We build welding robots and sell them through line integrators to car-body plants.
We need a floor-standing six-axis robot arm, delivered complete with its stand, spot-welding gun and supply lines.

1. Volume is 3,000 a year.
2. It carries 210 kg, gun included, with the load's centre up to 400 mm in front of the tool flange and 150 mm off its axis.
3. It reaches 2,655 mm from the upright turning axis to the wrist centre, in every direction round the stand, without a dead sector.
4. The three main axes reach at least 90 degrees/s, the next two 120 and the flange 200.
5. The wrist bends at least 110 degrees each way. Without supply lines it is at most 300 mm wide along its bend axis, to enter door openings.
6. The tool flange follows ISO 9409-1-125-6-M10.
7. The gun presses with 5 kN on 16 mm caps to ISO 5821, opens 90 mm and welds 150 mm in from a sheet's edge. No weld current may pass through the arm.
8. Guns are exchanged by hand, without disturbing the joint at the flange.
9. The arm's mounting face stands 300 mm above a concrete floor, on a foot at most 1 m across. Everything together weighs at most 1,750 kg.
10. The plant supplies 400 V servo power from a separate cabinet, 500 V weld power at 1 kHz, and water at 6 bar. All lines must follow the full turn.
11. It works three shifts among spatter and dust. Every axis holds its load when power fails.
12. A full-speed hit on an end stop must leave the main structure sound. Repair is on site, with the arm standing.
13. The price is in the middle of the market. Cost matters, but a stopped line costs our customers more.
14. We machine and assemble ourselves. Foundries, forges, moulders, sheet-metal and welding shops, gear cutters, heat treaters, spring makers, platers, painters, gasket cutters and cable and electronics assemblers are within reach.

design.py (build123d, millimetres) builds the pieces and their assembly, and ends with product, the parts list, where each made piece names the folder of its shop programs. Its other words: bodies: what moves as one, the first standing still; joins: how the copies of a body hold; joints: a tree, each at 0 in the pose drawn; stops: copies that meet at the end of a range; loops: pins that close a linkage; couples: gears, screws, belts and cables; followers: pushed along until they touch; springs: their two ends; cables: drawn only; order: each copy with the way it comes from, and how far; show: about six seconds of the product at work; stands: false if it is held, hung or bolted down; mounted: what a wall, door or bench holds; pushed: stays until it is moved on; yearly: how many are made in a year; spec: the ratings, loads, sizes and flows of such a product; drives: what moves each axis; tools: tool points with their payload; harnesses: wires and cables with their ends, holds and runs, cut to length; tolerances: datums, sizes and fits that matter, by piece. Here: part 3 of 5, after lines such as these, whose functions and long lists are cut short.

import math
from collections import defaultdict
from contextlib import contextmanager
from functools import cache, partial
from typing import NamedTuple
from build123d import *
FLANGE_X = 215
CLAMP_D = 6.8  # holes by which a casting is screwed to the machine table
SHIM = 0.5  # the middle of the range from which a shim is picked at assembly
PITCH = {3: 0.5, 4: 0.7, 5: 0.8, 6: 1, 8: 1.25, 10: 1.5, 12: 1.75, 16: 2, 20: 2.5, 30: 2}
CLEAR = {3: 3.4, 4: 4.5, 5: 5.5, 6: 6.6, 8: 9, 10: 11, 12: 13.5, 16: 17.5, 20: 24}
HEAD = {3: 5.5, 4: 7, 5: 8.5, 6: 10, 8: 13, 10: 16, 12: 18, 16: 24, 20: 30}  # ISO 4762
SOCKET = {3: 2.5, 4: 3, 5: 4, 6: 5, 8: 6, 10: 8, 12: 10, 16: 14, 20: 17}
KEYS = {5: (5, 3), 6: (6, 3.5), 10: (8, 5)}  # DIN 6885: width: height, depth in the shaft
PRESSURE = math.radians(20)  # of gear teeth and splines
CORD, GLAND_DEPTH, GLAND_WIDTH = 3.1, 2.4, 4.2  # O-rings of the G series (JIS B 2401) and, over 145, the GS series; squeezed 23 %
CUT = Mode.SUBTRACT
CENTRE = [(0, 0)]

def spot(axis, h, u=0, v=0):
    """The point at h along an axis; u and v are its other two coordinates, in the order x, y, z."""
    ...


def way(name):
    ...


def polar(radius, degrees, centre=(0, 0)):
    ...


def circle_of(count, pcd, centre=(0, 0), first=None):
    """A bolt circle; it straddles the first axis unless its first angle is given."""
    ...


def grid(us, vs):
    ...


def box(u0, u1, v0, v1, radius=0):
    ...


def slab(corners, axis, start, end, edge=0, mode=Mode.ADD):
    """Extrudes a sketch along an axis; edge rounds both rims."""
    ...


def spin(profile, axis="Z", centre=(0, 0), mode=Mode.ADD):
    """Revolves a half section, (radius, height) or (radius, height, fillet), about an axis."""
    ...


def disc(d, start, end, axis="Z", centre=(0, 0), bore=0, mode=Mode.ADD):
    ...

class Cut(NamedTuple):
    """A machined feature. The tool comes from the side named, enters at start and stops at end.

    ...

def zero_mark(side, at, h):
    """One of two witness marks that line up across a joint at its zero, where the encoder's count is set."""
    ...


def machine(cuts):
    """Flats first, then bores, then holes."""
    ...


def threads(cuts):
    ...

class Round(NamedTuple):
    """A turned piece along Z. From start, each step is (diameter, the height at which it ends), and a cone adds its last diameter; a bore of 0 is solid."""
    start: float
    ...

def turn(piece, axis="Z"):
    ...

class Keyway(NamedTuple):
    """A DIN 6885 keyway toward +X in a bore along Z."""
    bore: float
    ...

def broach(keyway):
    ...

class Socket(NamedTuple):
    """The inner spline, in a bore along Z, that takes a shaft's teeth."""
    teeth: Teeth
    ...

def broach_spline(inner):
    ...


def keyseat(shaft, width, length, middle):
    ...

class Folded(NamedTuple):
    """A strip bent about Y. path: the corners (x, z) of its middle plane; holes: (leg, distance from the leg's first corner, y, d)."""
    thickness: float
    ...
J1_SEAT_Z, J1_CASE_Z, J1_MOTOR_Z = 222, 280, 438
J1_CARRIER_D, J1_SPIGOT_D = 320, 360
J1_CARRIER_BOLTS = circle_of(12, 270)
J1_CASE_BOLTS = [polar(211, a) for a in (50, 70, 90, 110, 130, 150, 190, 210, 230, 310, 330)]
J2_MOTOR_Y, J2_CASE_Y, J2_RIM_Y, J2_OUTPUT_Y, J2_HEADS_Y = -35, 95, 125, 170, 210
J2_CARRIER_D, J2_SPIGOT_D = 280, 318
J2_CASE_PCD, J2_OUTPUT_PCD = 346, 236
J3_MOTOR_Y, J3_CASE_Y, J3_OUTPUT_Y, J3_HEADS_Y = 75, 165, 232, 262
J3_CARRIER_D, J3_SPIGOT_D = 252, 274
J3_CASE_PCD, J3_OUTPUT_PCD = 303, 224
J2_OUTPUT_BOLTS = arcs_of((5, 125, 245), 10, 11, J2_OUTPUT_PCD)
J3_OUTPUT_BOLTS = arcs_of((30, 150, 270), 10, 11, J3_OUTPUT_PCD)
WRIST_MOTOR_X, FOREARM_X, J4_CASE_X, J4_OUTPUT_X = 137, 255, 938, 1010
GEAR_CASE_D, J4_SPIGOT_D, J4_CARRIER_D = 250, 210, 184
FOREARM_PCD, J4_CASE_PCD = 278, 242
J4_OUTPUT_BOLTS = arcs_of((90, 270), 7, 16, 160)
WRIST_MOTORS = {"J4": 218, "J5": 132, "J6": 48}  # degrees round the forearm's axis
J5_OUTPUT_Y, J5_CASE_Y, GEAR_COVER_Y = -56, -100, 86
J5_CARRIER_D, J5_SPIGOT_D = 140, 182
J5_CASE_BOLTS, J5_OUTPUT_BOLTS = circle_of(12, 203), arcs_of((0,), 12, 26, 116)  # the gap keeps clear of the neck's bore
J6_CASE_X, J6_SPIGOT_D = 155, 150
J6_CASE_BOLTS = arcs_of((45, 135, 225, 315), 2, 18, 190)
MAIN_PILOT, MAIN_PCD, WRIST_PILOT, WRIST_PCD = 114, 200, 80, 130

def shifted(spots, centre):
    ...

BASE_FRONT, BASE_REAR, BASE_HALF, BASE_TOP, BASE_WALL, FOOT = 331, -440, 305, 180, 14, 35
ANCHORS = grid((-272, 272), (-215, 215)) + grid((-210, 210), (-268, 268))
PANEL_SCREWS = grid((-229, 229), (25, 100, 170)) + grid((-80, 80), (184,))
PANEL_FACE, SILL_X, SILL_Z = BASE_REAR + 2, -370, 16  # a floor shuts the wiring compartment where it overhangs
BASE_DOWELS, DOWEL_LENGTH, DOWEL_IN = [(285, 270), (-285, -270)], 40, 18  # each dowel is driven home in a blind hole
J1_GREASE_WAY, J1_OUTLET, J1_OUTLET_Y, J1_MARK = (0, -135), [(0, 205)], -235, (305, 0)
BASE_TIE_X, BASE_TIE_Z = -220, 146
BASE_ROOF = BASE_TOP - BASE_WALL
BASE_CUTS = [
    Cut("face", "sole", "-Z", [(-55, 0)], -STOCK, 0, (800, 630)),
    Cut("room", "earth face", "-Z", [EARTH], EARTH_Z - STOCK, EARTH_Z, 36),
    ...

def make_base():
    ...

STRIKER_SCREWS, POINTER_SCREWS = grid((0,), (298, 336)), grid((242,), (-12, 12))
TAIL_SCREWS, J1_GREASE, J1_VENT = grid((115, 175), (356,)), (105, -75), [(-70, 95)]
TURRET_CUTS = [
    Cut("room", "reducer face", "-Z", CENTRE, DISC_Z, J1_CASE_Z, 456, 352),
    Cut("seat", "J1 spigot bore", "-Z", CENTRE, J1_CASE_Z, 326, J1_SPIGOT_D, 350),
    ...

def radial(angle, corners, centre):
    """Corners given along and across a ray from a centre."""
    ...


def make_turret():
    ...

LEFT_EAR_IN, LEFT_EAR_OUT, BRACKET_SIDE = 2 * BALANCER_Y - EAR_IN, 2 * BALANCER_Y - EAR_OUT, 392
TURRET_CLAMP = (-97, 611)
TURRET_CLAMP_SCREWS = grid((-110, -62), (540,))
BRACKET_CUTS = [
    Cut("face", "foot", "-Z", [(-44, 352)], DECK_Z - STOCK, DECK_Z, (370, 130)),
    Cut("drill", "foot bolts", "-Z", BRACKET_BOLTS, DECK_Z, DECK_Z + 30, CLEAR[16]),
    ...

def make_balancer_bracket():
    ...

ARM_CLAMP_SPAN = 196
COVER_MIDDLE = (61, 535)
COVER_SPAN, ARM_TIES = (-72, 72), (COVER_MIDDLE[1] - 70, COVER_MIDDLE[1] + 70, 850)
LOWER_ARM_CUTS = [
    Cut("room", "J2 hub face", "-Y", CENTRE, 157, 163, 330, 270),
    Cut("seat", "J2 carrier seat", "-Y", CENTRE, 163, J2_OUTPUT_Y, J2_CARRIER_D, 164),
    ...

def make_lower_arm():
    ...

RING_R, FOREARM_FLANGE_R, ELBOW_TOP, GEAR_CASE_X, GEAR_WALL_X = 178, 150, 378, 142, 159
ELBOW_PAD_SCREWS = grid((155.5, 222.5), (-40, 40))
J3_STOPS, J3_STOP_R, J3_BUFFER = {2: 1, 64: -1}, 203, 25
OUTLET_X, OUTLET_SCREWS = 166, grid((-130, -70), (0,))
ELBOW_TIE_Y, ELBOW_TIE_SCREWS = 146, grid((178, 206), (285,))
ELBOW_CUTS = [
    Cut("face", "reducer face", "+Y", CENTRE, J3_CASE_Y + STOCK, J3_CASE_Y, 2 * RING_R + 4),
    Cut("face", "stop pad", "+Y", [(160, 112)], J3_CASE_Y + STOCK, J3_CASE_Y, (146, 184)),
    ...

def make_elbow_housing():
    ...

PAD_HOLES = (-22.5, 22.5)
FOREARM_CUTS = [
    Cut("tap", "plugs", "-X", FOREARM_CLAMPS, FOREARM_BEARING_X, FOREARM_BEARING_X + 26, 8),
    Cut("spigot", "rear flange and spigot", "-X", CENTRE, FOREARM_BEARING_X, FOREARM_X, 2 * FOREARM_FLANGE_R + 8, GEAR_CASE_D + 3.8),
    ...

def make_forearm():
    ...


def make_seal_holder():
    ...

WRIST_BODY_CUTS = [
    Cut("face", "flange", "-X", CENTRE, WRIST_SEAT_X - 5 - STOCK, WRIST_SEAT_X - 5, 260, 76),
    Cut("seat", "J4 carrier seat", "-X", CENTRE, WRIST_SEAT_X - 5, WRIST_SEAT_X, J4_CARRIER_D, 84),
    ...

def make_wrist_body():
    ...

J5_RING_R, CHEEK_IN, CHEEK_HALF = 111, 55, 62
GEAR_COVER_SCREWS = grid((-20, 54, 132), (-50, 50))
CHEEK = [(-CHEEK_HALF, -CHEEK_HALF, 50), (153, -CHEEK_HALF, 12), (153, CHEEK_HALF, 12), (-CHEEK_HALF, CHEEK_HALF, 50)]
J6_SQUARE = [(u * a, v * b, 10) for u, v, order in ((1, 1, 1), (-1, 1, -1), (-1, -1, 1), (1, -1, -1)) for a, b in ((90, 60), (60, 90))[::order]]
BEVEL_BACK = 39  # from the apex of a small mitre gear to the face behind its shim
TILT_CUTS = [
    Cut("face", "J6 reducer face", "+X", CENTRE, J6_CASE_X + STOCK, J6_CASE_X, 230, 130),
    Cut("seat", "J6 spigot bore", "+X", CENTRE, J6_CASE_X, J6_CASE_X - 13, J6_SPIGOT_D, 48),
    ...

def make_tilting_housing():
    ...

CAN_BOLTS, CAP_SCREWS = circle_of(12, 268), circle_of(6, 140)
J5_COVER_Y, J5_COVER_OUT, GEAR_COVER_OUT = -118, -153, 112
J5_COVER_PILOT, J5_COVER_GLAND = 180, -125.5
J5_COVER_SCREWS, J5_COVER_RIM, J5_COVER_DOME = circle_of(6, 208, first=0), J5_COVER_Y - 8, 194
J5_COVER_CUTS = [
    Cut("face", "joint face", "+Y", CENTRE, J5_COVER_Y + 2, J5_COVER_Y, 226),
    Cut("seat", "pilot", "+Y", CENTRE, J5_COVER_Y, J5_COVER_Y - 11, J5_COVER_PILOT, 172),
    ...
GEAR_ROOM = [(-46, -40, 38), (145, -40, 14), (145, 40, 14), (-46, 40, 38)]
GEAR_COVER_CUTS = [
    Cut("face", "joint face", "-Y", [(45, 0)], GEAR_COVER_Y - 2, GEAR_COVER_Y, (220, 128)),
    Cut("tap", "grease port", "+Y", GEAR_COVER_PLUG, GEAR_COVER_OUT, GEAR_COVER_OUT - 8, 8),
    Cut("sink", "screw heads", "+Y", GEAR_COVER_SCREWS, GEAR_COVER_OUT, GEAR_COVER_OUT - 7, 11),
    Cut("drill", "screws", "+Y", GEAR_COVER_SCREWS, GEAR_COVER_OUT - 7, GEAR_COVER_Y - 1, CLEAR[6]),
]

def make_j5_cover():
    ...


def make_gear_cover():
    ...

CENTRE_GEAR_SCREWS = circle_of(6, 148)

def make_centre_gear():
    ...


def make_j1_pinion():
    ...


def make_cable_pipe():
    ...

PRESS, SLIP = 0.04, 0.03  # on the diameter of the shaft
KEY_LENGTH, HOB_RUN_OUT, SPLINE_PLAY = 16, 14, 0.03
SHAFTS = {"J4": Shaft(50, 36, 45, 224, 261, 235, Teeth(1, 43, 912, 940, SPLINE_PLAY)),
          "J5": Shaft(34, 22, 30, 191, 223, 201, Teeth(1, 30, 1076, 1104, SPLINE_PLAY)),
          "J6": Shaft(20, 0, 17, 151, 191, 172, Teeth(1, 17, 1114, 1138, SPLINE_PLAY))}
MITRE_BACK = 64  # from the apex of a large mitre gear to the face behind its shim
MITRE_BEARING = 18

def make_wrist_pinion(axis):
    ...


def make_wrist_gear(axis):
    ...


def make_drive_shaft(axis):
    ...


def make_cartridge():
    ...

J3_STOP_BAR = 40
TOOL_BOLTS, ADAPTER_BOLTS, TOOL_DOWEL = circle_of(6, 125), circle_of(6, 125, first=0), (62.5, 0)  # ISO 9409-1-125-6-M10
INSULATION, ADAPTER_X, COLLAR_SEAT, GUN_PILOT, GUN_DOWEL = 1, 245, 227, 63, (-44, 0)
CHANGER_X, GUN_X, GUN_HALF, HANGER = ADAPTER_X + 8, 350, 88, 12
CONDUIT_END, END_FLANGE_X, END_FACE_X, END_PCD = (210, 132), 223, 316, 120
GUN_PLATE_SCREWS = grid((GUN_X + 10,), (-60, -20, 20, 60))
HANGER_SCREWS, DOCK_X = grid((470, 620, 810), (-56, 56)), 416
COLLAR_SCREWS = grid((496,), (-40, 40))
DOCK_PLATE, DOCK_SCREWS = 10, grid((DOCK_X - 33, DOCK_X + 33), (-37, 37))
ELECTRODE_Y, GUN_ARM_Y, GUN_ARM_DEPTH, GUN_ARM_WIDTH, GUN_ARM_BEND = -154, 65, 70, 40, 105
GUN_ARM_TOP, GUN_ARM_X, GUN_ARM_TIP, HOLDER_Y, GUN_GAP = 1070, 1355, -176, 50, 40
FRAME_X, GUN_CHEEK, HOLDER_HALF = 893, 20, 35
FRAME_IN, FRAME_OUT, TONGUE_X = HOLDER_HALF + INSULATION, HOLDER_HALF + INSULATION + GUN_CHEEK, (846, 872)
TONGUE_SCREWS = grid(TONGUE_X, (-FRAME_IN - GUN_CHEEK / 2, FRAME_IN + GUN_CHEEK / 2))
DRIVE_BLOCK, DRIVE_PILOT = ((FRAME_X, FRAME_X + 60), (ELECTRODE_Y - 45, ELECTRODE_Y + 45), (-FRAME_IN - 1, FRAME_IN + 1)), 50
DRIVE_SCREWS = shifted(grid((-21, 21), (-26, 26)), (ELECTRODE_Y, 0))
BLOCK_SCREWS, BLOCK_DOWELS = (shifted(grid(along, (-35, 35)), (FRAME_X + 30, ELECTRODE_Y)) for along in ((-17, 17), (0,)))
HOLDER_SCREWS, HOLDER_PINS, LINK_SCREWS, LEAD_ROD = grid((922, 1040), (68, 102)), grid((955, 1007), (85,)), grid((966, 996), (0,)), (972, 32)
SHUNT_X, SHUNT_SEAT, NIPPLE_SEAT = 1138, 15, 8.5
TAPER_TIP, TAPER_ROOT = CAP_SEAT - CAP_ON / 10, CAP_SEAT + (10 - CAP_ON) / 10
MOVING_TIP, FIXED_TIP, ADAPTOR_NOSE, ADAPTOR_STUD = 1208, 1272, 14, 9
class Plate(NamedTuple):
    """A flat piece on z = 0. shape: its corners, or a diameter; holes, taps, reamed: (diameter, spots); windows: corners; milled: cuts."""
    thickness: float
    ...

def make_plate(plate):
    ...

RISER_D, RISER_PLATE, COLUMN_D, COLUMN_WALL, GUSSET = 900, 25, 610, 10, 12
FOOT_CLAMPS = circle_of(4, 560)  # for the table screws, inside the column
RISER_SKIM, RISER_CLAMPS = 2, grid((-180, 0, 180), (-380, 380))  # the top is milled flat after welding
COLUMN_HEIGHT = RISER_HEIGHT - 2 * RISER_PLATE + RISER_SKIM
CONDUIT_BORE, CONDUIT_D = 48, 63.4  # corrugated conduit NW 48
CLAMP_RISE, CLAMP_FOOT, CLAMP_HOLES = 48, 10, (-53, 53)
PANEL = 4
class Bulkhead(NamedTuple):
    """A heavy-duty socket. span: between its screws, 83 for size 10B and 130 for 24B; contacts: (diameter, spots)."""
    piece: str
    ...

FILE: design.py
SOCKETS = {
    "power": Bulkhead("Power socket", "size 24B, three modules of 4 poles 40 A 830 V and three of 8 poles 16 A 400 V", (172, 91), 130,
                      [(4, grid((-12, -4, 4, 12), (8, 24, 40))), (2.5, grid((-12, -4, 4, 12), range(-44, 0, 8)))]),
    "encoders": Bulkhead("Panel socket", "size 10B, 18 poles 16 A 500 V", (100, 85), 83, [(2.5, grid((-9, 0, 9), range(-25, 26, 10)))]),
    "gun": Bulkhead("Gun socket", "size 10B, a module of 6 poles 16 A 500 V and a screened signal module", (-160, 95), 83,
                    [(2.5, grid((-9, 0, 9), (14, 22))), (1.6, grid((-6, 0, 6), (-21, -15)))]),
    "weld": Bulkhead("Weld socket", "size 10B, three single modules 100 A 830 V", (-100, 95), 83, [(8, grid((0,), (-18, 0, 18)))]),
}
SOCKET_SCREWS = [at for unit in SOCKETS.values() for at in shifted(unit.screws, unit.at)]
PANEL_EDGE = box(-243, 243, 2, 195, 8)
WATER_PORTS, BATTERY_LEAD_Z = [(-198, 130), (-198, 60)], 136
BATTERY_SCREWS, BOARD_Z, BOARD_HOLES = grid((0,), (16, 158)), 78, grid((-45, 45), (-35, 35))
BOARD_RISE, BRIDGE_RISE, FOREARM_CLAMP, TAIL_CLAMP = 12, 46, (65, 160), (-360, 145, 410)
GUIDE_SCREWS = grid((155, 223), (-215, -165))
TIE_HOLES, BASE_TIES, POST_TIES, ARM_TIE_X, TIE_ROD = (-13, 13), (130, -135), (24, -24), 72, (98, 358)
# The tie bar is welded to the connector panel, and is its earth bar: one screw for each conductor, on bare metal.
# Panel, plugs and ties draw 300 mm out of the base together, on the slack of the two loops under J1
EARTHS = {"servo": (-330, 28), "weld in": (-290, -28), "weld out": (-350, -28), "base": (-260, 10)}
TIE_BAR_HALF = [(BASE_REAR, 45), (BASE_TIE_X - 12, 45, 15), (BASE_TIE_X - 12, 160, 4), (BASE_TIE_X + 12, 160, 4)]
OUTLET_FRONT, OUTLET_HALF, JUNCTION_SCREWS = 292, 60, grid((-138, -72), (-30, 45))
PLATES = {
    "Riser foot": Plate(RISER_PLATE, RISER_D, [(520, CENTRE), (28, circle_of(8, 800, first=0)), (CLAMP_D, FOOT_CLAMPS)]),
    "Riser top": Plate(RISER_PLATE, RISER_D, [(500, CENTRE), (CLAMP_D, RISER_CLAMPS)], [(20, ANCHORS)],
                       milled=[Cut("face", "seat of the base", "+Z", CENTRE, RISER_PLATE, RISER_PLATE - RISER_SKIM, (RISER_D + 4, 2 * BASE_HALF + 20)),
                               Cut("ream", "dowels", "+Z", BASE_DOWELS, RISER_PLATE - RISER_SKIM, RISER_PLATE - RISER_SKIM - DOWEL_IN, 16)]),
    "Riser gusset": Plate(GUSSET, [(0, 15), (15, 0), (130, 0), (130, 25), (85, COLUMN_HEIGHT / 2, 150), (130, COLUMN_HEIGHT - 25), (130, COLUMN_HEIGHT), (15, COLUMN_HEIGHT), (0, COLUMN_HEIGHT - 15)]),
    "Connector panel": Plate(PANEL, PANEL_EDGE, [(CLEAR[6], PANEL_SCREWS), (20.5, WATER_PORTS), (14, [(0, BATTERY_LEAD_Z)])],
                             [(4, SOCKET_SCREWS + BATTERY_SCREWS), (3, shifted(BOARD_HOLES, (0, BOARD_Z)))], [unit.window for unit in SOCKETS.values()]),
    "Base tie bar": Plate(6, [(x, -y, *corner) for x, y, *corner in TIE_BAR_HALF] + TIE_BAR_HALF[::-1],
                          [(7, [(BASE_TIE_X, y + side) for y in BASE_TIES for side in TIE_HOLES])], [(8, list(EARTHS.values()))]),
    "J1 pointer": Plate(4, [(232, -24, 4), (290, -24), (372, -10, 4), (372, 10, 4), (290, 24), (232, 24, 4)], [(CLEAR[6], POINTER_SCREWS), (4, [J1_MARK])]),
    "Balancer cap": Plate(3, 160, [(CLEAR[6], CAP_SCREWS)]),
    "Arm tie bar": Plate(3, box(-84, 84, -11, 11, 3), [(CLEAR[8], grid(COVER_SPAN, (0,))), (7, [(ARM_TIE_X - COVER_MIDDLE[0] + side, 0) for side in TIE_HOLES])]),
    "Elbow tie plate": Plate(8, [(164, 268, 5), (220, 268, 5), (220, 370, 8), (85, 370, 4), (85, 346, 4), (135, 346, 6), (164, 305, 6)],
                             [(CLEAR[8], ELBOW_TIE_SCREWS)], [(8, [TIE_ROD])]),
    "Turret clamp plate": Plate(6, [(-130, 522, 5), (-42, 522, 5), (-42, 572, 5), (-77, 572, 5), (-77, 676, 5), (-117, 676, 5), (-117, 572, 5), (-130, 572, 5)],
                                [(CLEAR[10], TURRET_CLAMP_SCREWS)], [(6, shifted(grid((0,), CLAMP_HOLES), TURRET_CLAMP))]),
    "Tail plate": Plate(6, box(85, 205, 330, 412, 6), [(CLEAR[10], TAIL_SCREWS)]),
    "Forearm clamp plate": Plate(8, [(-18, -36, 4), (18, -36, 4), (18, 40, 20), (131, 138, 8), (131, 182, 4), (-18, 182, 4)],
                                 [(CLEAR[10], grid((0,), PAD_HOLES))], [(6, shifted(grid(CLAMP_HOLES, (0,)), FOREARM_CLAMP))]),
    "Guide plate": Plate(12, box(137, 241, -235, 56, 10), [(CLEAR[10], ELBOW_PAD_SCREWS + GUIDE_SCREWS)]),
    "Insulating disc": Plate(INSULATION, 160, [(CLEAR[10], TOOL_BOLTS), (10.3, [TOOL_DOWEL]), (80.3, CENTRE)]),
    "Dress plate": Plate(8, radial(32, [(-92, -95, 85), (322, -72, 68), (322, 72, 68), (-92, 95, 85)], (0, 0)),
                         [(CLEAR[10], ADAPTER_BOLTS), (86, [CONDUIT_END]), (GUN_PILOT + 0.3, CENTRE), (10.3, [GUN_DOWEL])], [(8, circle_of(4, END_PCD, CONDUIT_END))]),
    "Gun hanger": Plate(HANGER, box(GUN_X - 2, FRAME_X - 7, -77, 77, 8), [(CLEAR[10], GUN_PLATE_SCREWS + HANGER_SCREWS + TONGUE_SCREWS)], [(6, COLLAR_SCREWS), (8, DOCK_SCREWS)],
                        reamed=[(25, [(DOCK_X, 0)])]),
    "Gun cheek": Plate(GUN_CHEEK, [(833, -GUN_HALF - 1), (FRAME_X, -GUN_HALF - 1, 5), (FRAME_X, ELECTRODE_Y - 50, 8), (955, ELECTRODE_Y - 50, 12), (985, -110, 40), (985, 10, 30),
                                   (1058, 46, 12), (1058, 120, 10), (FRAME_X, 120, 8), (FRAME_X, GUN_HALF + 1, 5), (833, GUN_HALF + 1)],
                       [(14, HOLDER_SCREWS), (CLEAR[10], BLOCK_SCREWS)], [(8, [LEAD_ROD])], reamed=[(10, HOLDER_PINS + BLOCK_DOWELS)],
                       milled=[Cut("slot", "seats of the hangers", "+Z", grid((FRAME_X - 35,), (-GUN_HALF - 8, GUN_HALF + 8)), GUN_CHEEK, -0.2, (72, 16, 5)),
                               *(Cut("tap", "hanger screws", side, grid(TONGUE_X, (GUN_CHEEK / 2,)), s * GUN_HALF, s * (GUN_HALF - 22), 10) for side, s in (("+Y", 1), ("-Y", -1)))]),
    "Insulating plate": Plate(INSULATION, box(902, 1061, HOLDER_Y - 3, 123, 4), [(CLEAR[10], HOLDER_SCREWS), (10.3, HOLDER_PINS)]),
    "Docking plate": Plate(DOCK_PLATE, box(DOCK_X - 45, DOCK_X + 45, -68, 68, 8), [(CLEAR[8], DOCK_SCREWS), (60.4, [(DOCK_X, 0)])]),
    "Outlet box lid": Plate(3, [(OUTLET_X + 2, -55), (OUTLET_X + 2, -160, 8), (OUTLET_FRONT - 2, -160, 8), (OUTLET_FRONT - 2, -55)]),
}

STRIPS = {
    "Cable cover": Folded(2, 190, [(-86, 1), (-58, 1), (-58, 37), (58, 37), (58, 1), (86, 1)], [(leg, 14, y, CLEAR[8]) for leg in (0, 4) for y in (-70, 70)]),
    "Clamp bridge": Folded(6, 40, [(-118, 3), (-70, 3), (-70, BRIDGE_RISE - 3), (70, BRIDGE_RISE - 3), (70, 3), (118, 3)], [],
                           [Cut("drill", "feet", "-Z", grid((-ARM_CLAMP_SPAN / 2, ARM_CLAMP_SPAN / 2), (0,)), 0, 7, CLEAR[12]), Cut("tap", "clamp screws", "+Z", grid(CLAMP_HOLES, (0,)), BRIDGE_RISE, BRIDGE_RISE - 8, 6)]),
    "Tie post": Folded(4, 96, [(-98, 386), (-132, 386), (-132, 546), (-182, 546)], [(0, 14, y, CLEAR[8]) for y in (-12, 12)] + [(2, 30, y + side, 7) for y in POST_TIES for side in TIE_HOLES]),
    "Cable guard": Folded(4, 90, [(78, BRACKET_SIDE + 2), (150, BRACKET_SIDE + 2), (150, 348), (186, 348)], [(0, 18, y, CLEAR[10]) for y in (-27, 27)] + [(2, 25, y, 7) for y in TIE_HOLES]),
    "Tail stand": Folded(6, 202, [(-53, 334), (-53, 407), (53, 407), (53, 334)], [], [Cut("tap", "clamp screws", "+Z", shifted(grid((0,), CLAMP_HOLES), (0, 36)), 410, 402, 6)]),
    "Outlet box": Folded(4, 2 * OUTLET_HALF, [(OUTLET_X + 2, -55), (OUTLET_X + 2, -160), (OUTLET_FRONT - 2, -160), (OUTLET_FRONT - 2, -55)],
                         [(0, 15, 0, CLEAR[8]), (0, 75, 0, CLEAR[8]), (2, 30, 0, 16), (2, 90, 0, 16)],
                         [Cut("tap", "junction box screws", "+X", [(-z, y) for y, z in JUNCTION_SCREWS], OUTLET_FRONT, OUTLET_FRONT - 6, 4)]),
}


def make_riser_column():
    with BuildPart() as column:
        disc(COLUMN_D, 0, COLUMN_HEIGHT, bore=COLUMN_D - 2 * COLUMN_WALL)
    return column.part


GASKET, GASKET_FITTED = Plate(1, CHEEK, [(CLEAR[6], GEAR_COVER_SCREWS)], windows=[GEAR_ROOM]), 0.8  # under the gear cover
PANEL_GASKET = Plate(3, PANEL_EDGE, [(CLEAR[6], PANEL_SCREWS)], windows=[box(-218, 218, SILL_Z, BASE_ROOF + 2, 4)])  # squeezed to 2
BOARD = Plate(1.6, box(-50, 50, -40, 40), [(3.2, BOARD_HOLES)])  # shares out 5 V and the backup battery to the encoders


def make_encoder_board():
    return make_plate(BOARD)


# ---------------------------------------------------------------- servo motors: the flange lies on z = 0, the shaft points to +Z
class Motor(NamedTuple):
    rating: str
    side: float
    flange: float
    length: float
    pilot: float
    pcd: float
    bolt: int
    shaft: float
    shaft_length: float
    key: tuple  # width, length, middle
    end_screw: int
    cap: tuple  # diameter, height
    bearing: tuple  # bore, outside, width
    ring: float
    grams: int

    @property
    def cuts(self):
        return [keyseat(self.shaft, *self.key), Cut("tap", "end screw", "+Z", CENTRE, self.shaft_length, self.shaft_length - 24, self.end_screw)]


MOTORS = {
    "Main": Motor("AC servo motor 5.5 kW 30 Nm 4000 rpm 400 V with 90 V spring brake and absolute encoder", 174, 18, 235, MAIN_PILOT, MAIN_PCD, 12, 32, 55, (10, 36, 32), 10, (92, 62), (35, 72, 17), 119.4, 27000),
    "Wrist": Motor("AC servo motor 2.5 kW 11 Nm 4000 rpm 400 V with 90 V spring brake and absolute encoder", 115, 12, 165, WRIST_PILOT, WRIST_PCD, 8, 22, 40, (6, 25, 24), 8, (60, 40), (25, 47, 12), 84.4, 8500),
}
MOTOR_SOCKETS = {  # mouth, the way that the plug comes out, diameter
    "Main": {"power": ((105, 0, -195), "+X", 28), "encoder": ((60, 0, -274), "+X", 18)},
    "Wrist": {"power": ((44, 0, -187), "-Z", 21), "encoder": ((0, 44, -187), "-Z", 15)},
}


def octagon(across):
    return [(*polar(across / 2 / math.cos(math.pi / 8), 22.5 + 45 * k), 4) for k in range(8)]


def socket(mouth, side, d):
    add(Solid.make_cylinder(d / 2, 19, Plane(mouth, z_dir=-way(side))))


def make_motor_housing(size):
    m = MOTORS[size]
    bore, outside, width = m.bearing
    with BuildPart() as housing:
        slab(box(-m.side / 2, m.side / 2, -m.side / 2, m.side / 2, 14), "Z", -m.flange, 0)
        slab(octagon(m.side - 1), "Z", -m.length, -m.flange)
        disc(m.pilot - 0.04, 0, 5)
        if size == "Main":
            socket(*MOTOR_SOCKETS[size]["power"])
        room = m.side / 2 - 8
        spin([(0, 6), (bore / 2 + 0.5, 6), (bore / 2 + 0.5, -6), (outside / 2, -6), (outside / 2, -6 - width), (room, -6 - width),
              (room, width - m.length), (outside / 2, width - m.length), (outside / 2, -m.length), (0, -m.length)], mode=CUT)
        gland(m.ring, "+Z", 0)
        machine([Cut("drill", "bolts", "+Z", circle_of(4, m.pcd), 0, -m.flange, CLEAR[m.bolt])])
    return housing.part


def make_motor_stator(size):
    m = MOTORS[size]
    with BuildPart() as stator:
        disc(m.side - 16, -0.68 * m.length, -30, bore=m.side / 2 + 2)
    return stator.part


def make_motor_rotor(size):
    m = MOTORS[size]
    bore, _, width = m.bearing
    with BuildPart() as rotor:
        turn(Round(-m.length - 18, [(10, -m.length), (bore - 0.04, width + 0.1 - m.length), (bore + 4, -0.65 * m.length), (m.side / 2, -35),
                                    (bore + 4, -6.1 - width), (bore - 0.04, 6), (m.shaft - SLIP, m.shaft_length)]))
        machine(m.cuts)
    return rotor.part


def make_motor_brake(size):
    m = MOTORS[size]
    with BuildPart() as brake:
        disc(m.side - 30, m.bearing[2] - m.length, -0.74 * m.length, bore=m.bearing[0] + 4.5)
    return brake.part


def make_motor_encoder(size):
    m = MOTORS[size]
    with BuildPart() as encoder:
        disc(m.cap[0] - 9, -m.length - 30, -m.length, bore=10.2)
        disc(m.bearing[0] + 4, -m.length - 1, -m.length, mode=CUT)
    return encoder.part


def make_motor_cap(size):
    m = MOTORS[size]
    r, top = m.cap[0] / 2, -m.length - m.cap[1]
    with BuildPart() as cap:
        slab(octagon(m.side - 3), "Z", -m.length - 12, -m.length)
        spin([(0, -m.length - 5), (r, -m.length - 5), (r, top, 7), (0, top)])
        for name, place in MOTOR_SOCKETS[size].items():
            if size == "Wrist" or name == "encoder":
                socket(*place)
        disc(m.cap[0] - 7, top + 4, -m.length, mode=CUT)
    return cap.part


def make_motor_bearing(size):
    return make_ring(*MOTORS[size].bearing)


def ball_row(size):
    """The radius of the pitch circle, and of a ball."""
    bore, outside, width = BEARINGS[size]
    return (bore + outside) / 4, min(0.14 * (outside - bore), 0.3 * width)


def make_bearing_ring(size, ring):
    (bore, outside, width), (pitch, ball) = BEARINGS[size], ball_row(size)
    low, high = (bore - 0.01, 2 * pitch - ball) if ring == "inner" else (2 * pitch + ball, outside)  # the bore at its lower limit, ISO 492
    with BuildPart() as race:
        disc(high, 0, width, bore=low)
        with Locations((0, 0, width / 2)):
            Torus(pitch, ball + 0.02, mode=CUT)
    return race.part


def make_bearing_balls(size):
    middle, (pitch, ball) = BEARINGS[size][2] / 2, ball_row(size)
    with BuildPart() as row:
        disc(2 * pitch + ball / 2, middle - ball / 3, middle + ball / 3, bore=2 * pitch - ball / 2)
        with Locations((0, 0, middle)), PolarLocations(pitch, 2 * round(0.8 * pitch / ball) + 1):
            Sphere(ball)
    return row.part


def make_ring(bore, outside, width):
    with BuildPart() as ring:
        disc(outside, 0, width, bore=bore)
    return ring.part


def gland(bore, side, h):
    """An O-ring's groove in a face that looks toward side."""
    disc(bore + 2 * GLAND_WIDTH - 0.4, h, h - way(side).dot(spot(side, GLAND_DEPTH)), side[1], bore=bore - 0.4, mode=CUT)


# ---------------------------------------------------------------- cycloidal reducers, placed along their joints' axes
class Reducer(NamedTuple):
    rating: str
    ratio: float
    axis: str
    case: Round
    carrier: Round
    case_cuts: list
    carrier_cuts: list
    case_ring: tuple  # O-ring: bore, the side its face looks to, height
    carrier_ring: tuple
    bearings: tuple  # bore, width, where the two begin
    grams: int


FIT = 0.06  # off the diameter of a large pilot
REDUCERS = {
    "J1": Reducer("hollow two-stage cycloidal reducer 4900 Nm, 35:1", 35, "Z",
                  Round(233, [(450, J1_CASE_Z), (J1_SPIGOT_D - FIT, 322)], [(J1_CARRIER_D + 2, 322)]), Round(J1_SEAT_Z, [(J1_CARRIER_D - FIT, 322)], [(122.1, 283.9), (130.1, 290.1), (122.1, 322)]),
                  [Cut("tap", "bolts", "+Z", J1_CASE_BOLTS, J1_CASE_Z, J1_CASE_Z - 26, 12)],
                  [Cut("sink", "heads", "+Z", J1_CARRIER_BOLTS, 322, 304, 26), Cut("drill", "bolts", "+Z", J1_CARRIER_BOLTS, 304, J1_SEAT_Z - 1, CLEAR[16]),
                   Cut("drill", "grease way", "+Z", [J1_GREASE_WAY], 322, J1_SEAT_Z - 1, 12)],
                  (369.3, "+Z", J1_CASE_Z), (299.3, "-Z", J1_SEAT_Z), (302, 18, (240, 280)), 78000),
    "J2": Reducer("two-stage cycloidal reducer 5400 Nm, 225:1", 225, "Y",
                  Round(56, [(J2_SPIGOT_D - FIT, J2_CASE_Y), (370, J2_RIM_Y), (322, 160)], [(J2_CARRIER_D + 2, 160)]), Round(58, [(J2_CARRIER_D - FIT, J2_OUTPUT_Y)], [(52, J2_OUTPUT_Y)]),
                  [Cut("drill", "bolts", "+Y", circle_of(24, J2_CASE_PCD), J2_RIM_Y, J2_CASE_Y - 1, CLEAR[12])],
                  [Cut("tap", "bolts", "+Y", J2_OUTPUT_BOLTS, J2_OUTPUT_Y, J2_OUTPUT_Y - 24, 12)],
                  (319.3, "-Y", J2_CASE_Y), (199.3, "+Y", J2_OUTPUT_Y), (258, 18, (62, 136)), 62000),
    "J3": Reducer("two-stage cycloidal reducer 5200 Nm, 217:1", 217, "Y",
                  Round(132, [(J3_SPIGOT_D - FIT, J3_CASE_Y), (325, 195), (282, 222)], [(J3_CARRIER_D + 2, 222)]), Round(134, [(J3_CARRIER_D - FIT, J3_OUTPUT_Y)], [(52, J3_OUTPUT_Y)]),
                  [Cut("drill", "bolts", "+Y", circle_of(16, J3_CASE_PCD), 195, J3_CASE_Y - 1, CLEAR[12])],
                  [Cut("tap", "bolts", "+Y", J3_OUTPUT_BOLTS, J3_OUTPUT_Y, J3_OUTPUT_Y - 24, 12)],
                  (279.3, "-Y", J3_CASE_Y), (189.3, "+Y", J3_OUTPUT_Y), (240, 16, (138, 200)), 42000),
    "J4": Reducer("hollow two-stage cycloidal reducer 1400 Nm, 80:1", 80, "X",
                  Round(914, [(J4_SPIGOT_D - FIT, J4_CASE_X), (260, 962), (226, 1002)], [(J4_CARRIER_D + 2, 1002)]), Round(916, [(J4_CARRIER_D - FIT, J4_OUTPUT_X)], [(60.1, 949.9), (66.1, 960.1), (50, J4_OUTPUT_X)]),
                  [Cut("drill", "bolts", "+X", circle_of(16, J4_CASE_PCD), 962, J4_CASE_X - 1, CLEAR[8])],
                  [Cut("tap", "bolts", "+X", J4_OUTPUT_BOLTS, J4_OUTPUT_X, J4_OUTPUT_X - 20, 10)],
                  (214.3, "-X", J4_CASE_X), (124.4, "+X", J4_OUTPUT_X), (174, 14, (920, 982)), 22000),
    "J5": Reducer("two-stage cycloidal reducer 1400 Nm, 80:1", 80, "Y",
                  Round(-128, [(J5_COVER_PILOT - FIT, J5_COVER_GLAND), (J5_COVER_PILOT - 2 * GLAND_DEPTH, J5_COVER_GLAND + GLAND_WIDTH), (J5_COVER_PILOT - FIT, J5_COVER_Y),
                               (2 * J5_RING_R, J5_CASE_Y), (J5_SPIGOT_D - FIT, -63)], [(J5_CARRIER_D + 2, -63)]),
                  Round(-122, [(J5_CARRIER_D - FIT, J5_OUTPUT_Y)], [(44.1, -118.1), (50.1, -107.9), (44.1, -68), (62, J5_OUTPUT_Y)]),
                  [Cut("sink", "heads", "-Y", J5_CASE_BOLTS, J5_COVER_Y, -109, 14), Cut("drill", "bolts", "-Y", J5_CASE_BOLTS, -109, J5_CASE_Y + 1, CLEAR[8]),
                   Cut("tap", "cover", "-Y", J5_COVER_SCREWS, J5_COVER_Y, J5_COVER_Y + 12, 6)],
                  [Cut("drill", "bolts", "-Y", J5_OUTPUT_BOLTS, -122, J5_OUTPUT_Y + 1, CLEAR[10])],
                  (184.3, "+Y", J5_CASE_Y), (94.4, "+Y", J5_OUTPUT_Y), (130, 10, (-118, -78)), 12500),
    "J6": Reducer("two-stage cycloidal reducer 780 Nm, 53:1, with flange ISO 9409-1-125-6-M10", 53, "X",
                  Round(143, [(J6_SPIGOT_D - FIT, J6_CASE_X), (166, 196)], [(130, 196)]), Round(145, [(128, 197), (160, FLANGE_X)], [(30.1, 179.9), (36.1, 190.1), (0, 207), (80, FLANGE_X)]),
                  [Cut("drill", "bolts", "+X", J6_CASE_BOLTS, 171, J6_CASE_X - 1, CLEAR[10]), zero_mark("+Z", (191, 0), 83)],
                  [Cut("tap", "tool bolts", "+X", TOOL_BOLTS, FLANGE_X, FLANGE_X - 15, 10), Cut("ream", "dowel", "+X", [TOOL_DOWEL], FLANGE_X, FLANGE_X - 11, 10),
                   zero_mark("+Z", (202, 0), 80)],
                  (154.3, "-X", J6_CASE_X), (), (112, 10, (149, 182)), 9500),
}
DRAW_BOLT_Z, J4_SOCKET = 80, Socket(SHAFTS["J4"].spline, 905, 942)
INPUTS = {  # the input gears, along Z, with their keyways and cuts
    "J1": (Round(284, [(130, 290), (122, 322.1), (170, 336), (122 - SLIP, 345)], [(104, 345)]), None, [Cut("tap", "gear screws", "+Z", CENTRE_GEAR_SCREWS, 336, 324, 8)]),
    "J2": (Round(8, [(50, 190)], [(32, 55), (11, DRAW_BOLT_Z), (18, 190)]), Keyway(32, 10, 8, 52), []),
    "J3": (Round(8, [(50, 145)], [(32, 55), (11, DRAW_BOLT_Z), (18, 145)]), Keyway(32, 10, 8, 52), []),
    "J4": (Round(905, [(60, 950), (66, 960)], [(J4_SOCKET.bore, 944), (38, 960)]), None, []),
    "J5": (Round(31, [(40, MITRE_BACK), (44, 108), (50, 118)]), None, [keyseat(40, 6, KEY_LENGTH, 48)]),
    "J6": (Round(16, [(15, BEVEL_BACK), (30, 72), (36, 82)]), None, [keyseat(15, 5, KEY_LENGTH, 28)]),
}


def make_reducer_case(joint):
    unit = REDUCERS[joint]
    with BuildPart() as case:
        if joint == "J6":
            slab(J6_SQUARE, "X", J6_CASE_X, 171)
            disc(140, J6_CASE_X, 171, "X", mode=CUT)
        turn(unit.case, unit.axis)
        gland(*unit.case_ring)
        machine(unit.case_cuts)
    return case.part


def make_reducer_carrier(joint):
    unit = REDUCERS[joint]
    bore, width, starts = unit.bearings
    with BuildPart() as carrier:
        turn(unit.carrier, unit.axis)
        for start in starts:
            disc(bore + 40, start - 0.05, start + width + 0.05, unit.axis, bore=bore - FIT, mode=CUT)
        if unit.carrier_ring:
            gland(*unit.carrier_ring)
        machine(unit.carrier_cuts)
    return carrier.part


def make_main_bearing(joint):
    unit = REDUCERS[joint]
    return make_ring(unit.bearings[0], unit.case.inside[0][0], unit.bearings[1])


def make_reducer_input(joint):
    sizes, keyway, cuts = INPUTS[joint]
    with BuildPart() as gear:
        turn(sizes)
        if keyway:
            broach(keyway)
        if joint == "J4":
            broach_spline(J4_SOCKET)
        machine(cuts)
    return gear.part


# ---------------------------------------------------------------- mitre gears: the apex is the origin, the hub points to +Z
MITRES = {  # module, teeth, face width, hub, its nose, keyway
    "Large": (2.5, 30, 12, 56, 52, Keyway(40, 6, 20, MITRE_BACK - SHIM)),
    "Small": (2, 22, 9, 26, 19, Keyway(15, 5, 10, BEVEL_BACK - SHIM)),
}


def make_mitre_gear(size):
    module, count, face, hub, nose, keyway = MITRES[size]
    cone, backlash = module * count / math.sqrt(2), 0.06
    toe = 1 - face / cone

    def on_cone(share, height, sideways=0):
        return Vector(cone + height, sideways * math.sqrt(2), cone - height) * (share / math.sqrt(2))

    def half_gap(height):
        roll = math.acos(min(cone * math.cos(PRESSURE) / (cone + height), 1))
        return (cone + height) * ((math.pi * module / 2 + backlash) / (2 * cone) - math.tan(PRESSURE) + PRESSURE + math.tan(roll) - roll)

    heights = [module * h for h in (-1.25, -0.5, 0.3, 1.3)]
    ends = [Wire.make_polygon([on_cone(share, h, side * half_gap(h)) for side in (1, -1) for h in heights[::side]]) for share in (toe - 0.06, 1.06)]
    gap = Solid.make_loft(ends, True)
    rim = [on_cone(toe, -1.5 * module), on_cone(toe, module), on_cone(1, module), on_cone(1, -2.5 * module)]
    seat = (keyway.bore - PRESS / 2) / 2
    with BuildPart() as gear:
        spin([(seat, rim[0].Z), *((p.X, p.Z) for p in rim), (hub / 2, rim[-1].Z), (hub / 2, keyway.end - 5), (nose / 2, keyway.end), (seat, keyway.end)])
        broach(keyway)
        with PolarLocations(0, count, 180 / count):
            add(gap, mode=CUT)
    return gear.part


# ---------------------------------------------------------------- standard parts
BEARINGS = {"6003": (17, 35, 10), "6006": (30, 55, 13), "6009": (45, 75, 16), "6813": (65, 85, 10), "6902": (15, 28, 7), "6903": (17, 30, 7), "6909": (45, 68, 12),
            "NKIA 5902": (15, 28, MITRE_BEARING)}


def make_screw(d, length):
    with BuildPart() as screw:
        spin([(0, -length), (d / 2 - 0.6, -length), (d / 2, 0.6 - length), (d / 2, 0), (HEAD[d] / 2, 0), (HEAD[d] / 2, 0.9 * d), (HEAD[d] / 2 - 0.09 * d, d), (0, d)])
        with BuildSketch(Plane.XY.offset(d)):
            RegularPolygon(SOCKET[d] / 2, 6, major_radius=False)
        extrude(amount=-0.55 * d, mode=CUT)
    return screw.part


def make_set_screw(d, length):
    with BuildPart() as screw:
        spin([(0, -length), (d / 2 - 0.6, -length), (d / 2, 0.6 - length), (d / 2, 0), (0, 0)])
        with BuildSketch():
            RegularPolygon(d / 4, 6, major_radius=False)
        extrude(amount=-d / 2, mode=CUT)
    return screw.part


def make_dowel(d, length):
    with BuildPart() as dowel:
        spin([(0, 0), (d / 2 - 1, 0), (d / 2, 1), (d / 2, length - 1), (d / 2 - 1, length), (0, length)])
    return dowel.part


def make_diamond_pin(d, length, head=10, land=2):
    """Its head bears on two lands only, so that it sets the angle about a pilot and leaves the distance free by 0.07 each way."""
    with BuildPart() as pin:
        neck, r = length - head, (d - SLIP) / 2
        spin([(0, 0), (d / 2 - 1, 0), (d / 2, 1), (d / 2, neck), (r, neck), (r, length - 1), (r - 1, length), (0, length)])
        rim = math.sqrt(r**2 - (land / 2)**2)
        for s in (1, -1):
            slab([(s * land / 2, -rim), (s * 0.35 * d, 0), (s * land / 2, rim), (s * land / 2, d), (s * d, d), (s * d, -d), (s * land / 2, -d)], "Z", length - head, length, mode=CUT)
    return pin.part


def make_key(width, length):
    with BuildPart() as key:
        slab(box(0.01 - width / 2, width / 2 - 0.01, -length / 2, length / 2, width / 2 - 0.01), "X", 0, KEYS[width][0])
    return key.part


def make_o_ring(bore):
    with BuildPart() as ring:
        Torus((bore + CORD) / 2, CORD / 2)
    return ring.part


def make_hex_fitting(across, height, stud, stud_length, nose=0, nose_length=0, bore=0):
    """A grease nipple, spacer or bulkhead union: a hexagon on z = 0, with a stud below it and a nose above."""
    with BuildPart() as fitting:
        with BuildSketch():
            RegularPolygon(across / 2, 6, major_radius=False)
        extrude(amount=height)
        disc(stud, -stud_length, 0)
        if nose:
            spin([(0, height), (nose / 2, height), (nose / 2, height + nose_length, 2), (0, height + nose_length)])
        if bore:
            disc(bore, -stud_length if nose else 3, height + nose_length, mode=CUT)
    return fitting.part


def make_nut(d, across, height):
    with BuildPart() as nut:
        with BuildSketch():
            RegularPolygon(across / 2, 6, major_radius=False)
            Circle(d / 2, mode=CUT)
        extrude(amount=height)
    return nut.part


def make_pipe_mouth():
    with BuildPart() as bush:
        spin([(45, 0), (45, 10, 7), (55, 10, 2), (55, -5), (49.95, -5), (49.95, 0)])
    return bush.part


def make_core_plug():
    with BuildPart() as plug:
        turn(Round(-12, [(70.04, 0), (80, 3)], [(64, 0), (0, 3)]))
    return plug.part


def make_buffer():
    """A rubber pad on z = 0, bonded to an angle that is screwed to the side of its lug."""
    with BuildPart() as buffer:
        slab(box(-22, 22, 66, 118, 4), "Z", 0, 18)
        slab(box(-16, 16, -30, 2, 5), "Y", 66, 72)
        disc(CLEAR[10], 60, 80, "Y", (0, -16), mode=CUT)
    return buffer.part


def make_round_buffer():
    with BuildPart() as buffer:
        spin([(0, -12), (4, -12), (4, 0), (J3_STOP_BAR / 2, 0), (J3_STOP_BAR / 2, J3_BUFFER, 3), (0, J3_BUFFER)])
    return buffer.part


def make_panel_socket(unit):
    half = unit.span / 2
    with BuildPart() as housing:
        slab(box(-21.5, 21.5, -half - 5, half + 5, 4), "Z", 0, 4)
        slab(box(-21, 21, 5 - half, half - 5, 5), "Z", 4, 29)
        slab(box(-17, 17, 9.5 - half, half - 9.5, 2), "Z", -8, 0)
        slab(box(-17.5, 17.5, 8.5 - half, half - 8.5, 3), "Z", 14, 29, mode=CUT)
        machine([Cut("drill", "screws", "+Z", unit.screws, 4, -1, CLEAR[4]), *(Cut("drill", "contacts", "+Z", spots, 14, 6, d) for d, spots in unit.contacts)])
    return housing.part


def make_battery_box():
    with BuildPart() as holder:
        slab(box(-40, 40, 22, 152, 8), "X", BASE_REAR - PANEL - 42, BASE_REAR - PANEL, edge=2)
        slab(box(-12, 12, 10, 164, 4), "X", BASE_REAR - PANEL - 4, BASE_REAR - PANEL)
        machine([Cut("drill", "screws", "+X", BATTERY_SCREWS, BASE_REAR - PANEL, BASE_REAR - PANEL - 5, CLEAR[4])])
    return holder.part


# ---------------------------------------------------------------- dress pack fittings
GUIDE_Z, GUIDE_FRONT, GUIDE_NOSE, GUIDE_OUT_Y, GUIDE_IN_Y = 458, 360, 500, 15, -185
GUIDE_CUTS = [Cut("tap", "feet", "-Z", GUIDE_SCREWS, ELBOW_TOP + 12, ELBOW_TOP + 28, 10)]
CONDUIT_TAIL, CONDUIT_STROKE = 37, 300
WRIST_CONDUIT = [(710, 12, 430), (916, 10, 404), (1040, 28, 396), (1156, 78, 380), (1258, 154, 344), (1348, 198, 235), (1405, 210, 110)]
JUNCTION = ((OUTLET_FRONT, 386), (-205, -55), (-42, 118))
BANDS = {100: 175, 85: 271}  # the clamps round the end fitting: diameter, and where each begins


def make_conduit_clamp():
    """The foot stands on z = 0, and the conduit runs along Y."""
    with BuildPart() as clamp:
        spin([(0, -18), (44, -18, 3), (44, -4), (42, -3), (42, 3), (44, 4), (44, 18, 3), (0, 18)], "Y", (0, CLAMP_RISE))
        slab([(-62, 0), (-62, CLAMP_FOOT, 2), (-43, CLAMP_FOOT), (-40, 36), (40, 36), (43, CLAMP_FOOT), (62, CLAMP_FOOT, 2), (62, 0)], "Y", -16, 16)
        disc(CONDUIT_D, -20, 20, "Y", (0, CLAMP_RISE), mode=CUT)
        machine([Cut("drill", "screws", "+Z", grid(CLAMP_HOLES, (0,)), CLAMP_FOOT, -1, CLEAR[6])])
    return clamp.part


def make_conduit_guide():
    with BuildPart() as guide:
        for wall, mode in ((0, Mode.ADD), (4, CUT)):
            plan = [(GUIDE_FRONT - wall, wall - 244, 36 - wall), (GUIDE_FRONT - wall, 74 - wall, 36 - wall), (wall - 400, 74 - wall, 155 - wall), (wall - 400, wall - 244, 155 - wall)]
            slab(plan, "Z", GUIDE_Z - 48 + wall, GUIDE_Z + 48 - wall, edge=30 - wall, mode=mode)
            if not wall:
                slab([(300, -252, 4), (300, 82, 4), (-410, 82, 164), (-410, -252, 164)], "Z", GUIDE_Z - 4, GUIDE_Z + 4)
                spin([(0, 310), (42, 310), (42, 440), (47, 444), (47, 462), (44, 465), (44, 472), (47, 475), (47, GUIDE_NOSE, 6), (0, GUIDE_NOSE)], "X", (GUIDE_OUT_Y, GUIDE_Z))
                for lugs in (box(-262, -174, -259, 89, 5), box(-418, -390, -110, -60, 5), box(345, 424, GUIDE_OUT_Y - 54, GUIDE_OUT_Y + 54, 5)):  # where the two shells are clipped together
                    slab(lugs, "Z", GUIDE_Z - 9, GUIDE_Z + 9, edge=2)
                disc(64, 310, GUIDE_FRONT + 24, "X", (GUIDE_IN_Y, GUIDE_Z))
                for at in GUIDE_SCREWS:
                    disc(26, ELBOW_TOP + 12, GUIDE_Z - 35, "Z", at)
        spin([(0, 300), (CONDUIT_D / 2 + 1, 300), (CONDUIT_D / 2 + 1, GUIDE_NOSE - 12, 20), (CONDUIT_D / 2 + 7, GUIDE_NOSE + 1), (0, GUIDE_NOSE + 1)], "X", (GUIDE_OUT_Y, GUIDE_Z), CUT)
        machine(GUIDE_CUTS)
    return guide.part


def conduit_stations():
    """Where the wear rings sit, with the conduit's direction there."""
    return [Plane(at, z_dir=Vector(after) - Vector(before)) for before, at, after in zip(WRIST_CONDUIT, WRIST_CONDUIT[1:], WRIST_CONDUIT[2:])]


def make_wrist_conduit():
    """The stretch that slides out of the housing; it runs straight through each ring."""
    tail, nose = (Plane((x, GUIDE_OUT_Y, GUIDE_Z), z_dir=(1, 0, 0)) for x in (CONDUIT_TAIL, GUIDE_NOSE - 22))
    stations = [nose, *conduit_stations()]
    with BuildPart() as conduit:
        with BuildLine() as path:
            Line(tail.origin, nose.offset(22).origin)
            for last, ring in zip(stations, stations[1:]):
                Spline(last.offset(22).origin, ring.offset(-22).origin, tangents=(last.z_dir, ring.z_dir))
                Line(ring.offset(-22).origin, ring.offset(22).origin)
        with BuildSketch(tail):
            Circle(CONDUIT_D / 2 - 0.05)
            Circle(CONDUIT_BORE / 2, mode=CUT)
        sweep(path=path.wire())
        disc(76, CONDUIT_TAIL, CONDUIT_TAIL + 10, "X", (GUIDE_OUT_Y, GUIDE_Z), bore=CONDUIT_BORE)
    return conduit.part


def make_protector():
    with BuildPart() as ring:
        spin([(CONDUIT_D / 2, -21), (43, -21, 5), (45, -3), (43, -2), (43, 2), (45, 3), (43, 21, 5), (CONDUIT_D / 2, 21)])
    return ring.part


def make_conduit_end():
    with BuildPart() as end:
        turn(Round(130, [(82, 145), (100, 198), (98, END_FLANGE_X), (138, ADAPTER_X), (85, 294), (78, 304), (85, END_FACE_X)], [(CONDUIT_D, 200), (0, END_FACE_X)]))
        machine([Cut("drill", "screws", "-Z", circle_of(4, END_PCD), END_FLANGE_X, ADAPTER_X + 1, CLEAR[8])])
    return end.part


def make_band_clamp(d):
    with BuildPart() as band:
        disc(d + 2, 0, 20)
        for x in (-12, 12):
            disc(12, 0, 20, "Z", (x, d / 2 + 4))
        disc(6, -24, 18, "X", (d / 2 + 5, 10))
        disc(10, 17, 24, "X", (d / 2 + 5, 10))
        disc(d, 0, 20, mode=CUT)
    return band.part


def make_junction_box():
    (rear, front), sides, heights = JUNCTION
    with BuildPart() as case:
        slab(box(*sides, *heights, 8), "X", rear, front - 18)
        slab(box(sides[0] - 2, sides[1] + 2, heights[0] - 2, heights[1] + 2, 10), "X", front - 18, front, edge=2)
        machine([Cut("sink", "heads", "+X", JUNCTION_SCREWS, front, rear + 8, 10), Cut("drill", "screws", "+X", JUNCTION_SCREWS, rear + 8, rear - 1, CLEAR[4])])
    return case.part


# ---------------------------------------------------------------- bought parts of the gun
CHANGER_CUTS = [Cut("sink", "heads", "+X", ADAPTER_BOLTS, GUN_X, CHANGER_X + 24, 18), Cut("drill", "bolts", "+X", ADAPTER_BOLTS, CHANGER_X + 24, CHANGER_X - 1, CLEAR[10]),
                Cut("tap", "gun bolts", "+X", TOOL_BOLTS, GUN_X, GUN_X - 22, 10), Cut("seat", "pilot", "-X", CENTRE, CHANGER_X, CHANGER_X + 8, GUN_PILOT),
                Cut("ream", "dowel", "-X", [GUN_DOWEL], CHANGER_X, CHANGER_X + 10, 10), Cut("ream", "dowel", "+X", [GUN_DOWEL], GUN_X, GUN_X - 14, 10)]
TERMINAL_X, TERMINAL_Y, TRANSFORMER_HEAD_X, TRANSFORMER_FOOT_X = 1090, (-30, -10), 488, 830
LUG_Y, LUG_SCREWS, LINK = 20, grid((852, 880), (0,)), 15
DRIVE_HALF, DRIVE_SOCKETS, HOSE_Z = 43, (612, 646), FRAME_OUT + 9
DRIVE_ROD_CUTS = [Cut("tap", "clamp screws", "-X", grid((0,), (1067, 1081)), -20, -8, 8)]
SHUNT_INSIDE = (TERMINAL_Y[0] - 15, ELECTRODE_Y + 36)
SHUNT_CUTS = [Cut("drill", "terminal screw", "+Y", [(TERMINAL_X, 0)], TERMINAL_Y[0], SHUNT_INSIDE[0] - 1, CLEAR[10]),
              Cut("drill", "holder screw", "+Y", [(SHUNT_X, 0)], SHUNT_INSIDE[1], ELECTRODE_Y, CLEAR[10])]
TRANSFORMER_CUTS = [*(Cut("tap", "hangers", side, HANGER_SCREWS, s * GUN_HALF, s * (GUN_HALF - 22), 10) for side, s in (("+Y", 1), ("-Y", -1))),
                    Cut("tap", "link", "+Y", LUG_SCREWS, LUG_Y, 0, 10), Cut("drill", "shunt", "-Y", [(TERMINAL_X, 0)], *TERMINAL_Y, CLEAR[10])]
GUN_DRIVE_CUTS = [Cut("tap", "flange screws", "+X", DRIVE_SCREWS, FRAME_X, FRAME_X - 16, 8)]
COVER_ROWS = [  # along the gun; right, left; back, front; depth of the folds
    (506, -112, 112, -88, 88, 0), (540, -184, 134, -116, 108, 8), (590, -228, 144, -142, 114, 14), (655, -236, 148, -156, 116, 18),
    (724, -234, 148, -156, 116, 18), (797, -236, 150, -154, 116, 18), (870, -234, 152, -150, 116, 18), (943, -228, 148, -146, 108, 18),
    (1016, -214, 154, -124, 94, 16), (1090, -198, 148, -62, 68, 11)]


def make_tool_changer():
    with BuildPart() as changer:
        turn(Round(CHANGER_X, [(176, 298), (150, 303), (176, GUN_X), (GUN_PILOT - SLIP, GUN_X + 6)]), "X")
        for start, end in ((CHANGER_X + 4, 296), (305, GUN_X - 4)):
            slab(box(-104, 104, -48, 48, 5), "X", start, end)
            slab(box(-40, 40, -108, 0, 5), "X", start, end)
        machine(CHANGER_CUTS + [Cut("drill", "ports", "+Y", grid((277, 326), (-28, 28)), 104, 92, 18)])
    return changer.part


def make_transformer():
    with BuildPart() as transformer:
        slab(box(-GUN_HALF, GUN_HALF, -74, 74, 6), "X", 450, TRANSFORMER_FOOT_X)
        slab(box(-70, 70, 0, 185, 8), "X", 400, TRANSFORMER_HEAD_X)
        slab(box(0, LUG_Y, -20, 20), "X", TRANSFORMER_FOOT_X, FRAME_X + 3)
        slab(box(*TERMINAL_Y, -20, 20), "X", TRANSFORMER_FOOT_X, TERMINAL_X + 20)
        machine(TRANSFORMER_CUTS)
    return transformer.part


def make_gun_drive():
    with BuildPart() as drive:
        slab(box(ELECTRODE_Y - DRIVE_HALF, ELECTRODE_Y + DRIVE_HALF, -DRIVE_HALF, DRIVE_HALF, 14), "X", 590, FRAME_X)
        disc(DRIVE_PILOT - SLIP, FRAME_X, FRAME_X + 6, "X", (ELECTRODE_Y, 0))
        disc(40.06, 640, FRAME_X + 6, "X", (ELECTRODE_Y, 0), mode=CUT)
        machine(GUN_DRIVE_CUTS)
    return drive.part


def make_gun_drive_rod():
    with BuildPart() as rod:
        turn(Round(700, [(40, 1090)], [(0, 1058), (20, 1090)]))
        machine(DRIVE_ROD_CUTS)
    return rod.part


def make_shunt():
    """A U that rolls as the rod moves; it carries 10 kA in pulses, about 2 kA on average."""
    (near, far), bight, seat = SHUNT_INSIDE, 1010, ELECTRODE_Y + SHUNT_SEAT
    with BuildPart() as shunt:
        slab([(TERMINAL_X + 17, near + 15), (bight - 15, near + 15, 51), (bight - 15, far - 15, 51), (SHUNT_X - 16, far - 15), (SHUNT_X - 16, seat), (SHUNT_X + 16, seat),
              (SHUNT_X + 16, far), (bight, far, 36), (bight, near, 36), (TERMINAL_X + 17, near)], "Z", -20, 20)
        machine(SHUNT_CUTS)
    return shunt.part


def make_arm_link():
    first, last = LUG_SCREWS[0][0] - 15, LINK_SCREWS[-1][0] + 15
    with BuildPart() as link:
        slab([(first, LUG_Y), (903, LUG_Y, 25), (947, HOLDER_Y - LINK, 10), (last, HOLDER_Y - LINK), (last, HOLDER_Y), (944, HOLDER_Y, 25), (900, LUG_Y + LINK, 10), (first, LUG_Y + LINK)], "Z", -20, 20)
        machine([Cut("drill", "screws", "+Y", LUG_SCREWS + LINK_SCREWS, HOLDER_Y, LUG_Y - 1, CLEAR[10])])
    return link.part


def make_cap_adaptor():
    """Its shoulder lies on z = 0."""
    with BuildPart() as adaptor:
        turn(Round(-ADAPTOR_STUD, [(12, ADAPTOR_NOSE - 10), (TAPER_ROOT, ADAPTOR_NOSE, TAPER_TIP)], [(7.5, ADAPTOR_NOSE)]))
        with BuildSketch():
            RegularPolygon(17 / 2, 6, major_radius=False)
            Circle(5, mode=CUT)
        extrude(amount=ADAPTOR_NOSE - 10)
    return adaptor.part


def make_electrode_cap():
    with BuildPart() as cap:
        spin([(6, 0), (8, 0), (8, 20, 5), (0, 20), (0, 10), (5.5, 10)])
    return cap.part


def cloth_section(row, k, inset):
    """A ring of the cover's four panels, gathered into folds that wander from ring to ring."""
    x, y0, y1, z0, z1, depth = row
    points, fullness = [], 5 if depth else 16
    for step in range(32):
        t = step * math.tau / 32
        reach = (abs(math.cos(t)) ** fullness + abs(math.sin(t)) ** fullness) ** (-1 / fullness)
        wave = depth * (0.65 * math.sin(9 * t + 1.6 * math.sin(1.1 * k + t)) + 0.35 * math.sin(5 * t - 1.9 * k)) - inset
        points.append(Vector(x, (y0 + y1) / 2 + ((y1 - y0) / 2 * reach + wave) * math.cos(t), (z0 + z1) / 2 + ((z1 - z0) / 2 * reach + wave) * math.sin(t)))
    return Wire([Edge.make_spline((points + points)[seam:seam + 9], parameters=list(range(9))) for seam in (4, 12, 20, 28)])

def make_gun_cover():
    outer, inner = ([cloth_section(row, k, inset) for k, row in enumerate(COVER_ROWS)] for inset in (0, 3))
    skins = [panel for rings in (outer, inner) for tier in (rings[:3], rings[2:7], rings[6:]) for panel in Solid.make_loft(tier).faces().filter_by(GeomType.BSPLINE)]
    hems = [Face(outer[end], [inner[end]]) for end in (0, -1)]
    side = GUN_HALF + HANGER
    with BuildPart() as cover:
        add(Solid(Shell(skins + hems)).fix())
        slab(box(-118, 116, -92, 92, 10), "X", 504, 507)
        slab(box(-side - 3, side + 3, -80, 80, 3), "X", 489, 504)
        slab(box(-side, side, -77, 77), "X", 489, 507, mode=CUT)
        machine([Cut("drill", "eyelets", "+Y", COLLAR_SCREWS, side + 3, -side - 4, CLEAR[6]), Cut("drill", "eyelet for the tie rod", "+Z", [LEAD_ROD], 150, 0, 20),
                 Cut("slot", "opening for the drive's plugs", "+Z", [(sum(DRIVE_SOCKETS) / 2, ELECTRODE_Y)], 150, 0, (76, 44, 20))])
    return cover.part


# ---------------------------------------------------------------- list of pieces
YELLOW, GREY, OLIVE, BLACK, GUN_GREY = "#f0c010 paint", "#5d6162 paint", "#7d7a3c paint", "#17181a paint", "#8d9094 paint"
BLACKENED, BRIGHT, NYLON, RED = "blackened steel", "steel", "#1b1c20 plastic", "#c8201c plastic"
IRON, DUCTILE, CAST_ALLOY, ALLOY = "cast iron", "ductile iron", "aluminium A356", "aluminium 6061-T6"
MILD, C45, GEAR_STEEL, SHAFT_STEEL, LAMINATE = "mild steel S235", "steel C45", "case-hardening steel 16MnCr5", "alloy steel 42CrMo4", "phenolic laminate"
S355 = "structural steel S355"
PIECES, MAKERS = {}, {}


def made(name, make, material, finish, tapped=()):
    MAKERS[name] = make
    PIECES[name] = {"folder": name.lower().replace(" ", "_"), "material": material, "finish": finish, **({"threads": tapped} if tapped else {})}


def bought(name, make, sold_as, finish, material=None, grams=None, tapped=()):
    MAKERS[name] = make
    PIECES[name] = {key: value for key, value in {"bought": sold_as, "finish": finish, "material": material, "grams": grams, "threads": tapped}.items() if value}
    return name


def stud(d, length, pitch=None):
    return [{"male": True, "d": d, "pitch": pitch or PITCH[d], "from": (0, 0, 0), "to": (0, 0, -length)}]


made("Base", make_base, IRON, GREY, threads(BASE_CUTS))
made("Turret", make_turret, DUCTILE, YELLOW, threads(TURRET_CUTS))
made("Balancer bracket", make_balancer_bracket, IRON, YELLOW, threads(BRACKET_CUTS))
made("Lower arm", make_lower_arm, DUCTILE, YELLOW, threads(LOWER_ARM_CUTS))
made("Elbow housing", make_elbow_housing, IRON, YELLOW, threads(ELBOW_CUTS))
made("Forearm", make_forearm, CAST_ALLOY, YELLOW, threads(FOREARM_CUTS))
made("Seal holder", make_seal_holder, ALLOY, "aluminium")
made("Wrist body", make_wrist_body, DUCTILE, YELLOW, threads(WRIST_BODY_CUTS))
made("Tilting housing", make_tilting_housing, IRON, YELLOW, threads(TILT_CUTS))
made("J5 cover", make_j5_cover, CAST_ALLOY, YELLOW, threads(J5_COVER_CUTS))
made("Gear cover", make_gear_cover, CAST_ALLOY, YELLOW, threads(GEAR_COVER_CUTS))
made("Cover gasket", partial(make_plate, GASKET), "rubber NBR", "black rubber")
made("Panel gasket", partial(make_plate, PANEL_GASKET), "foam", "black rubber")
made("Centre gear", make_centre_gear, GEAR_STEEL, BRIGHT)
made("J1 pinion", make_j1_pinion, GEAR_STEEL, BRIGHT)
made("Cable pipe", make_cable_pipe, C45, BLACKENED)
for wrist_axis in WRIST_MOTORS:
    made(f"{wrist_axis} pinion", partial(make_wrist_pinion, wrist_axis), GEAR_STEEL, BRIGHT)
    made(f"{wrist_axis} gear", partial(make_wrist_gear, wrist_axis), GEAR_STEEL, BRIGHT)
    made(f"{wrist_axis} drive shaft", partial(make_drive_shaft, wrist_axis), C45, BRIGHT)
made("Cartridge", make_cartridge, C45, BRIGHT)
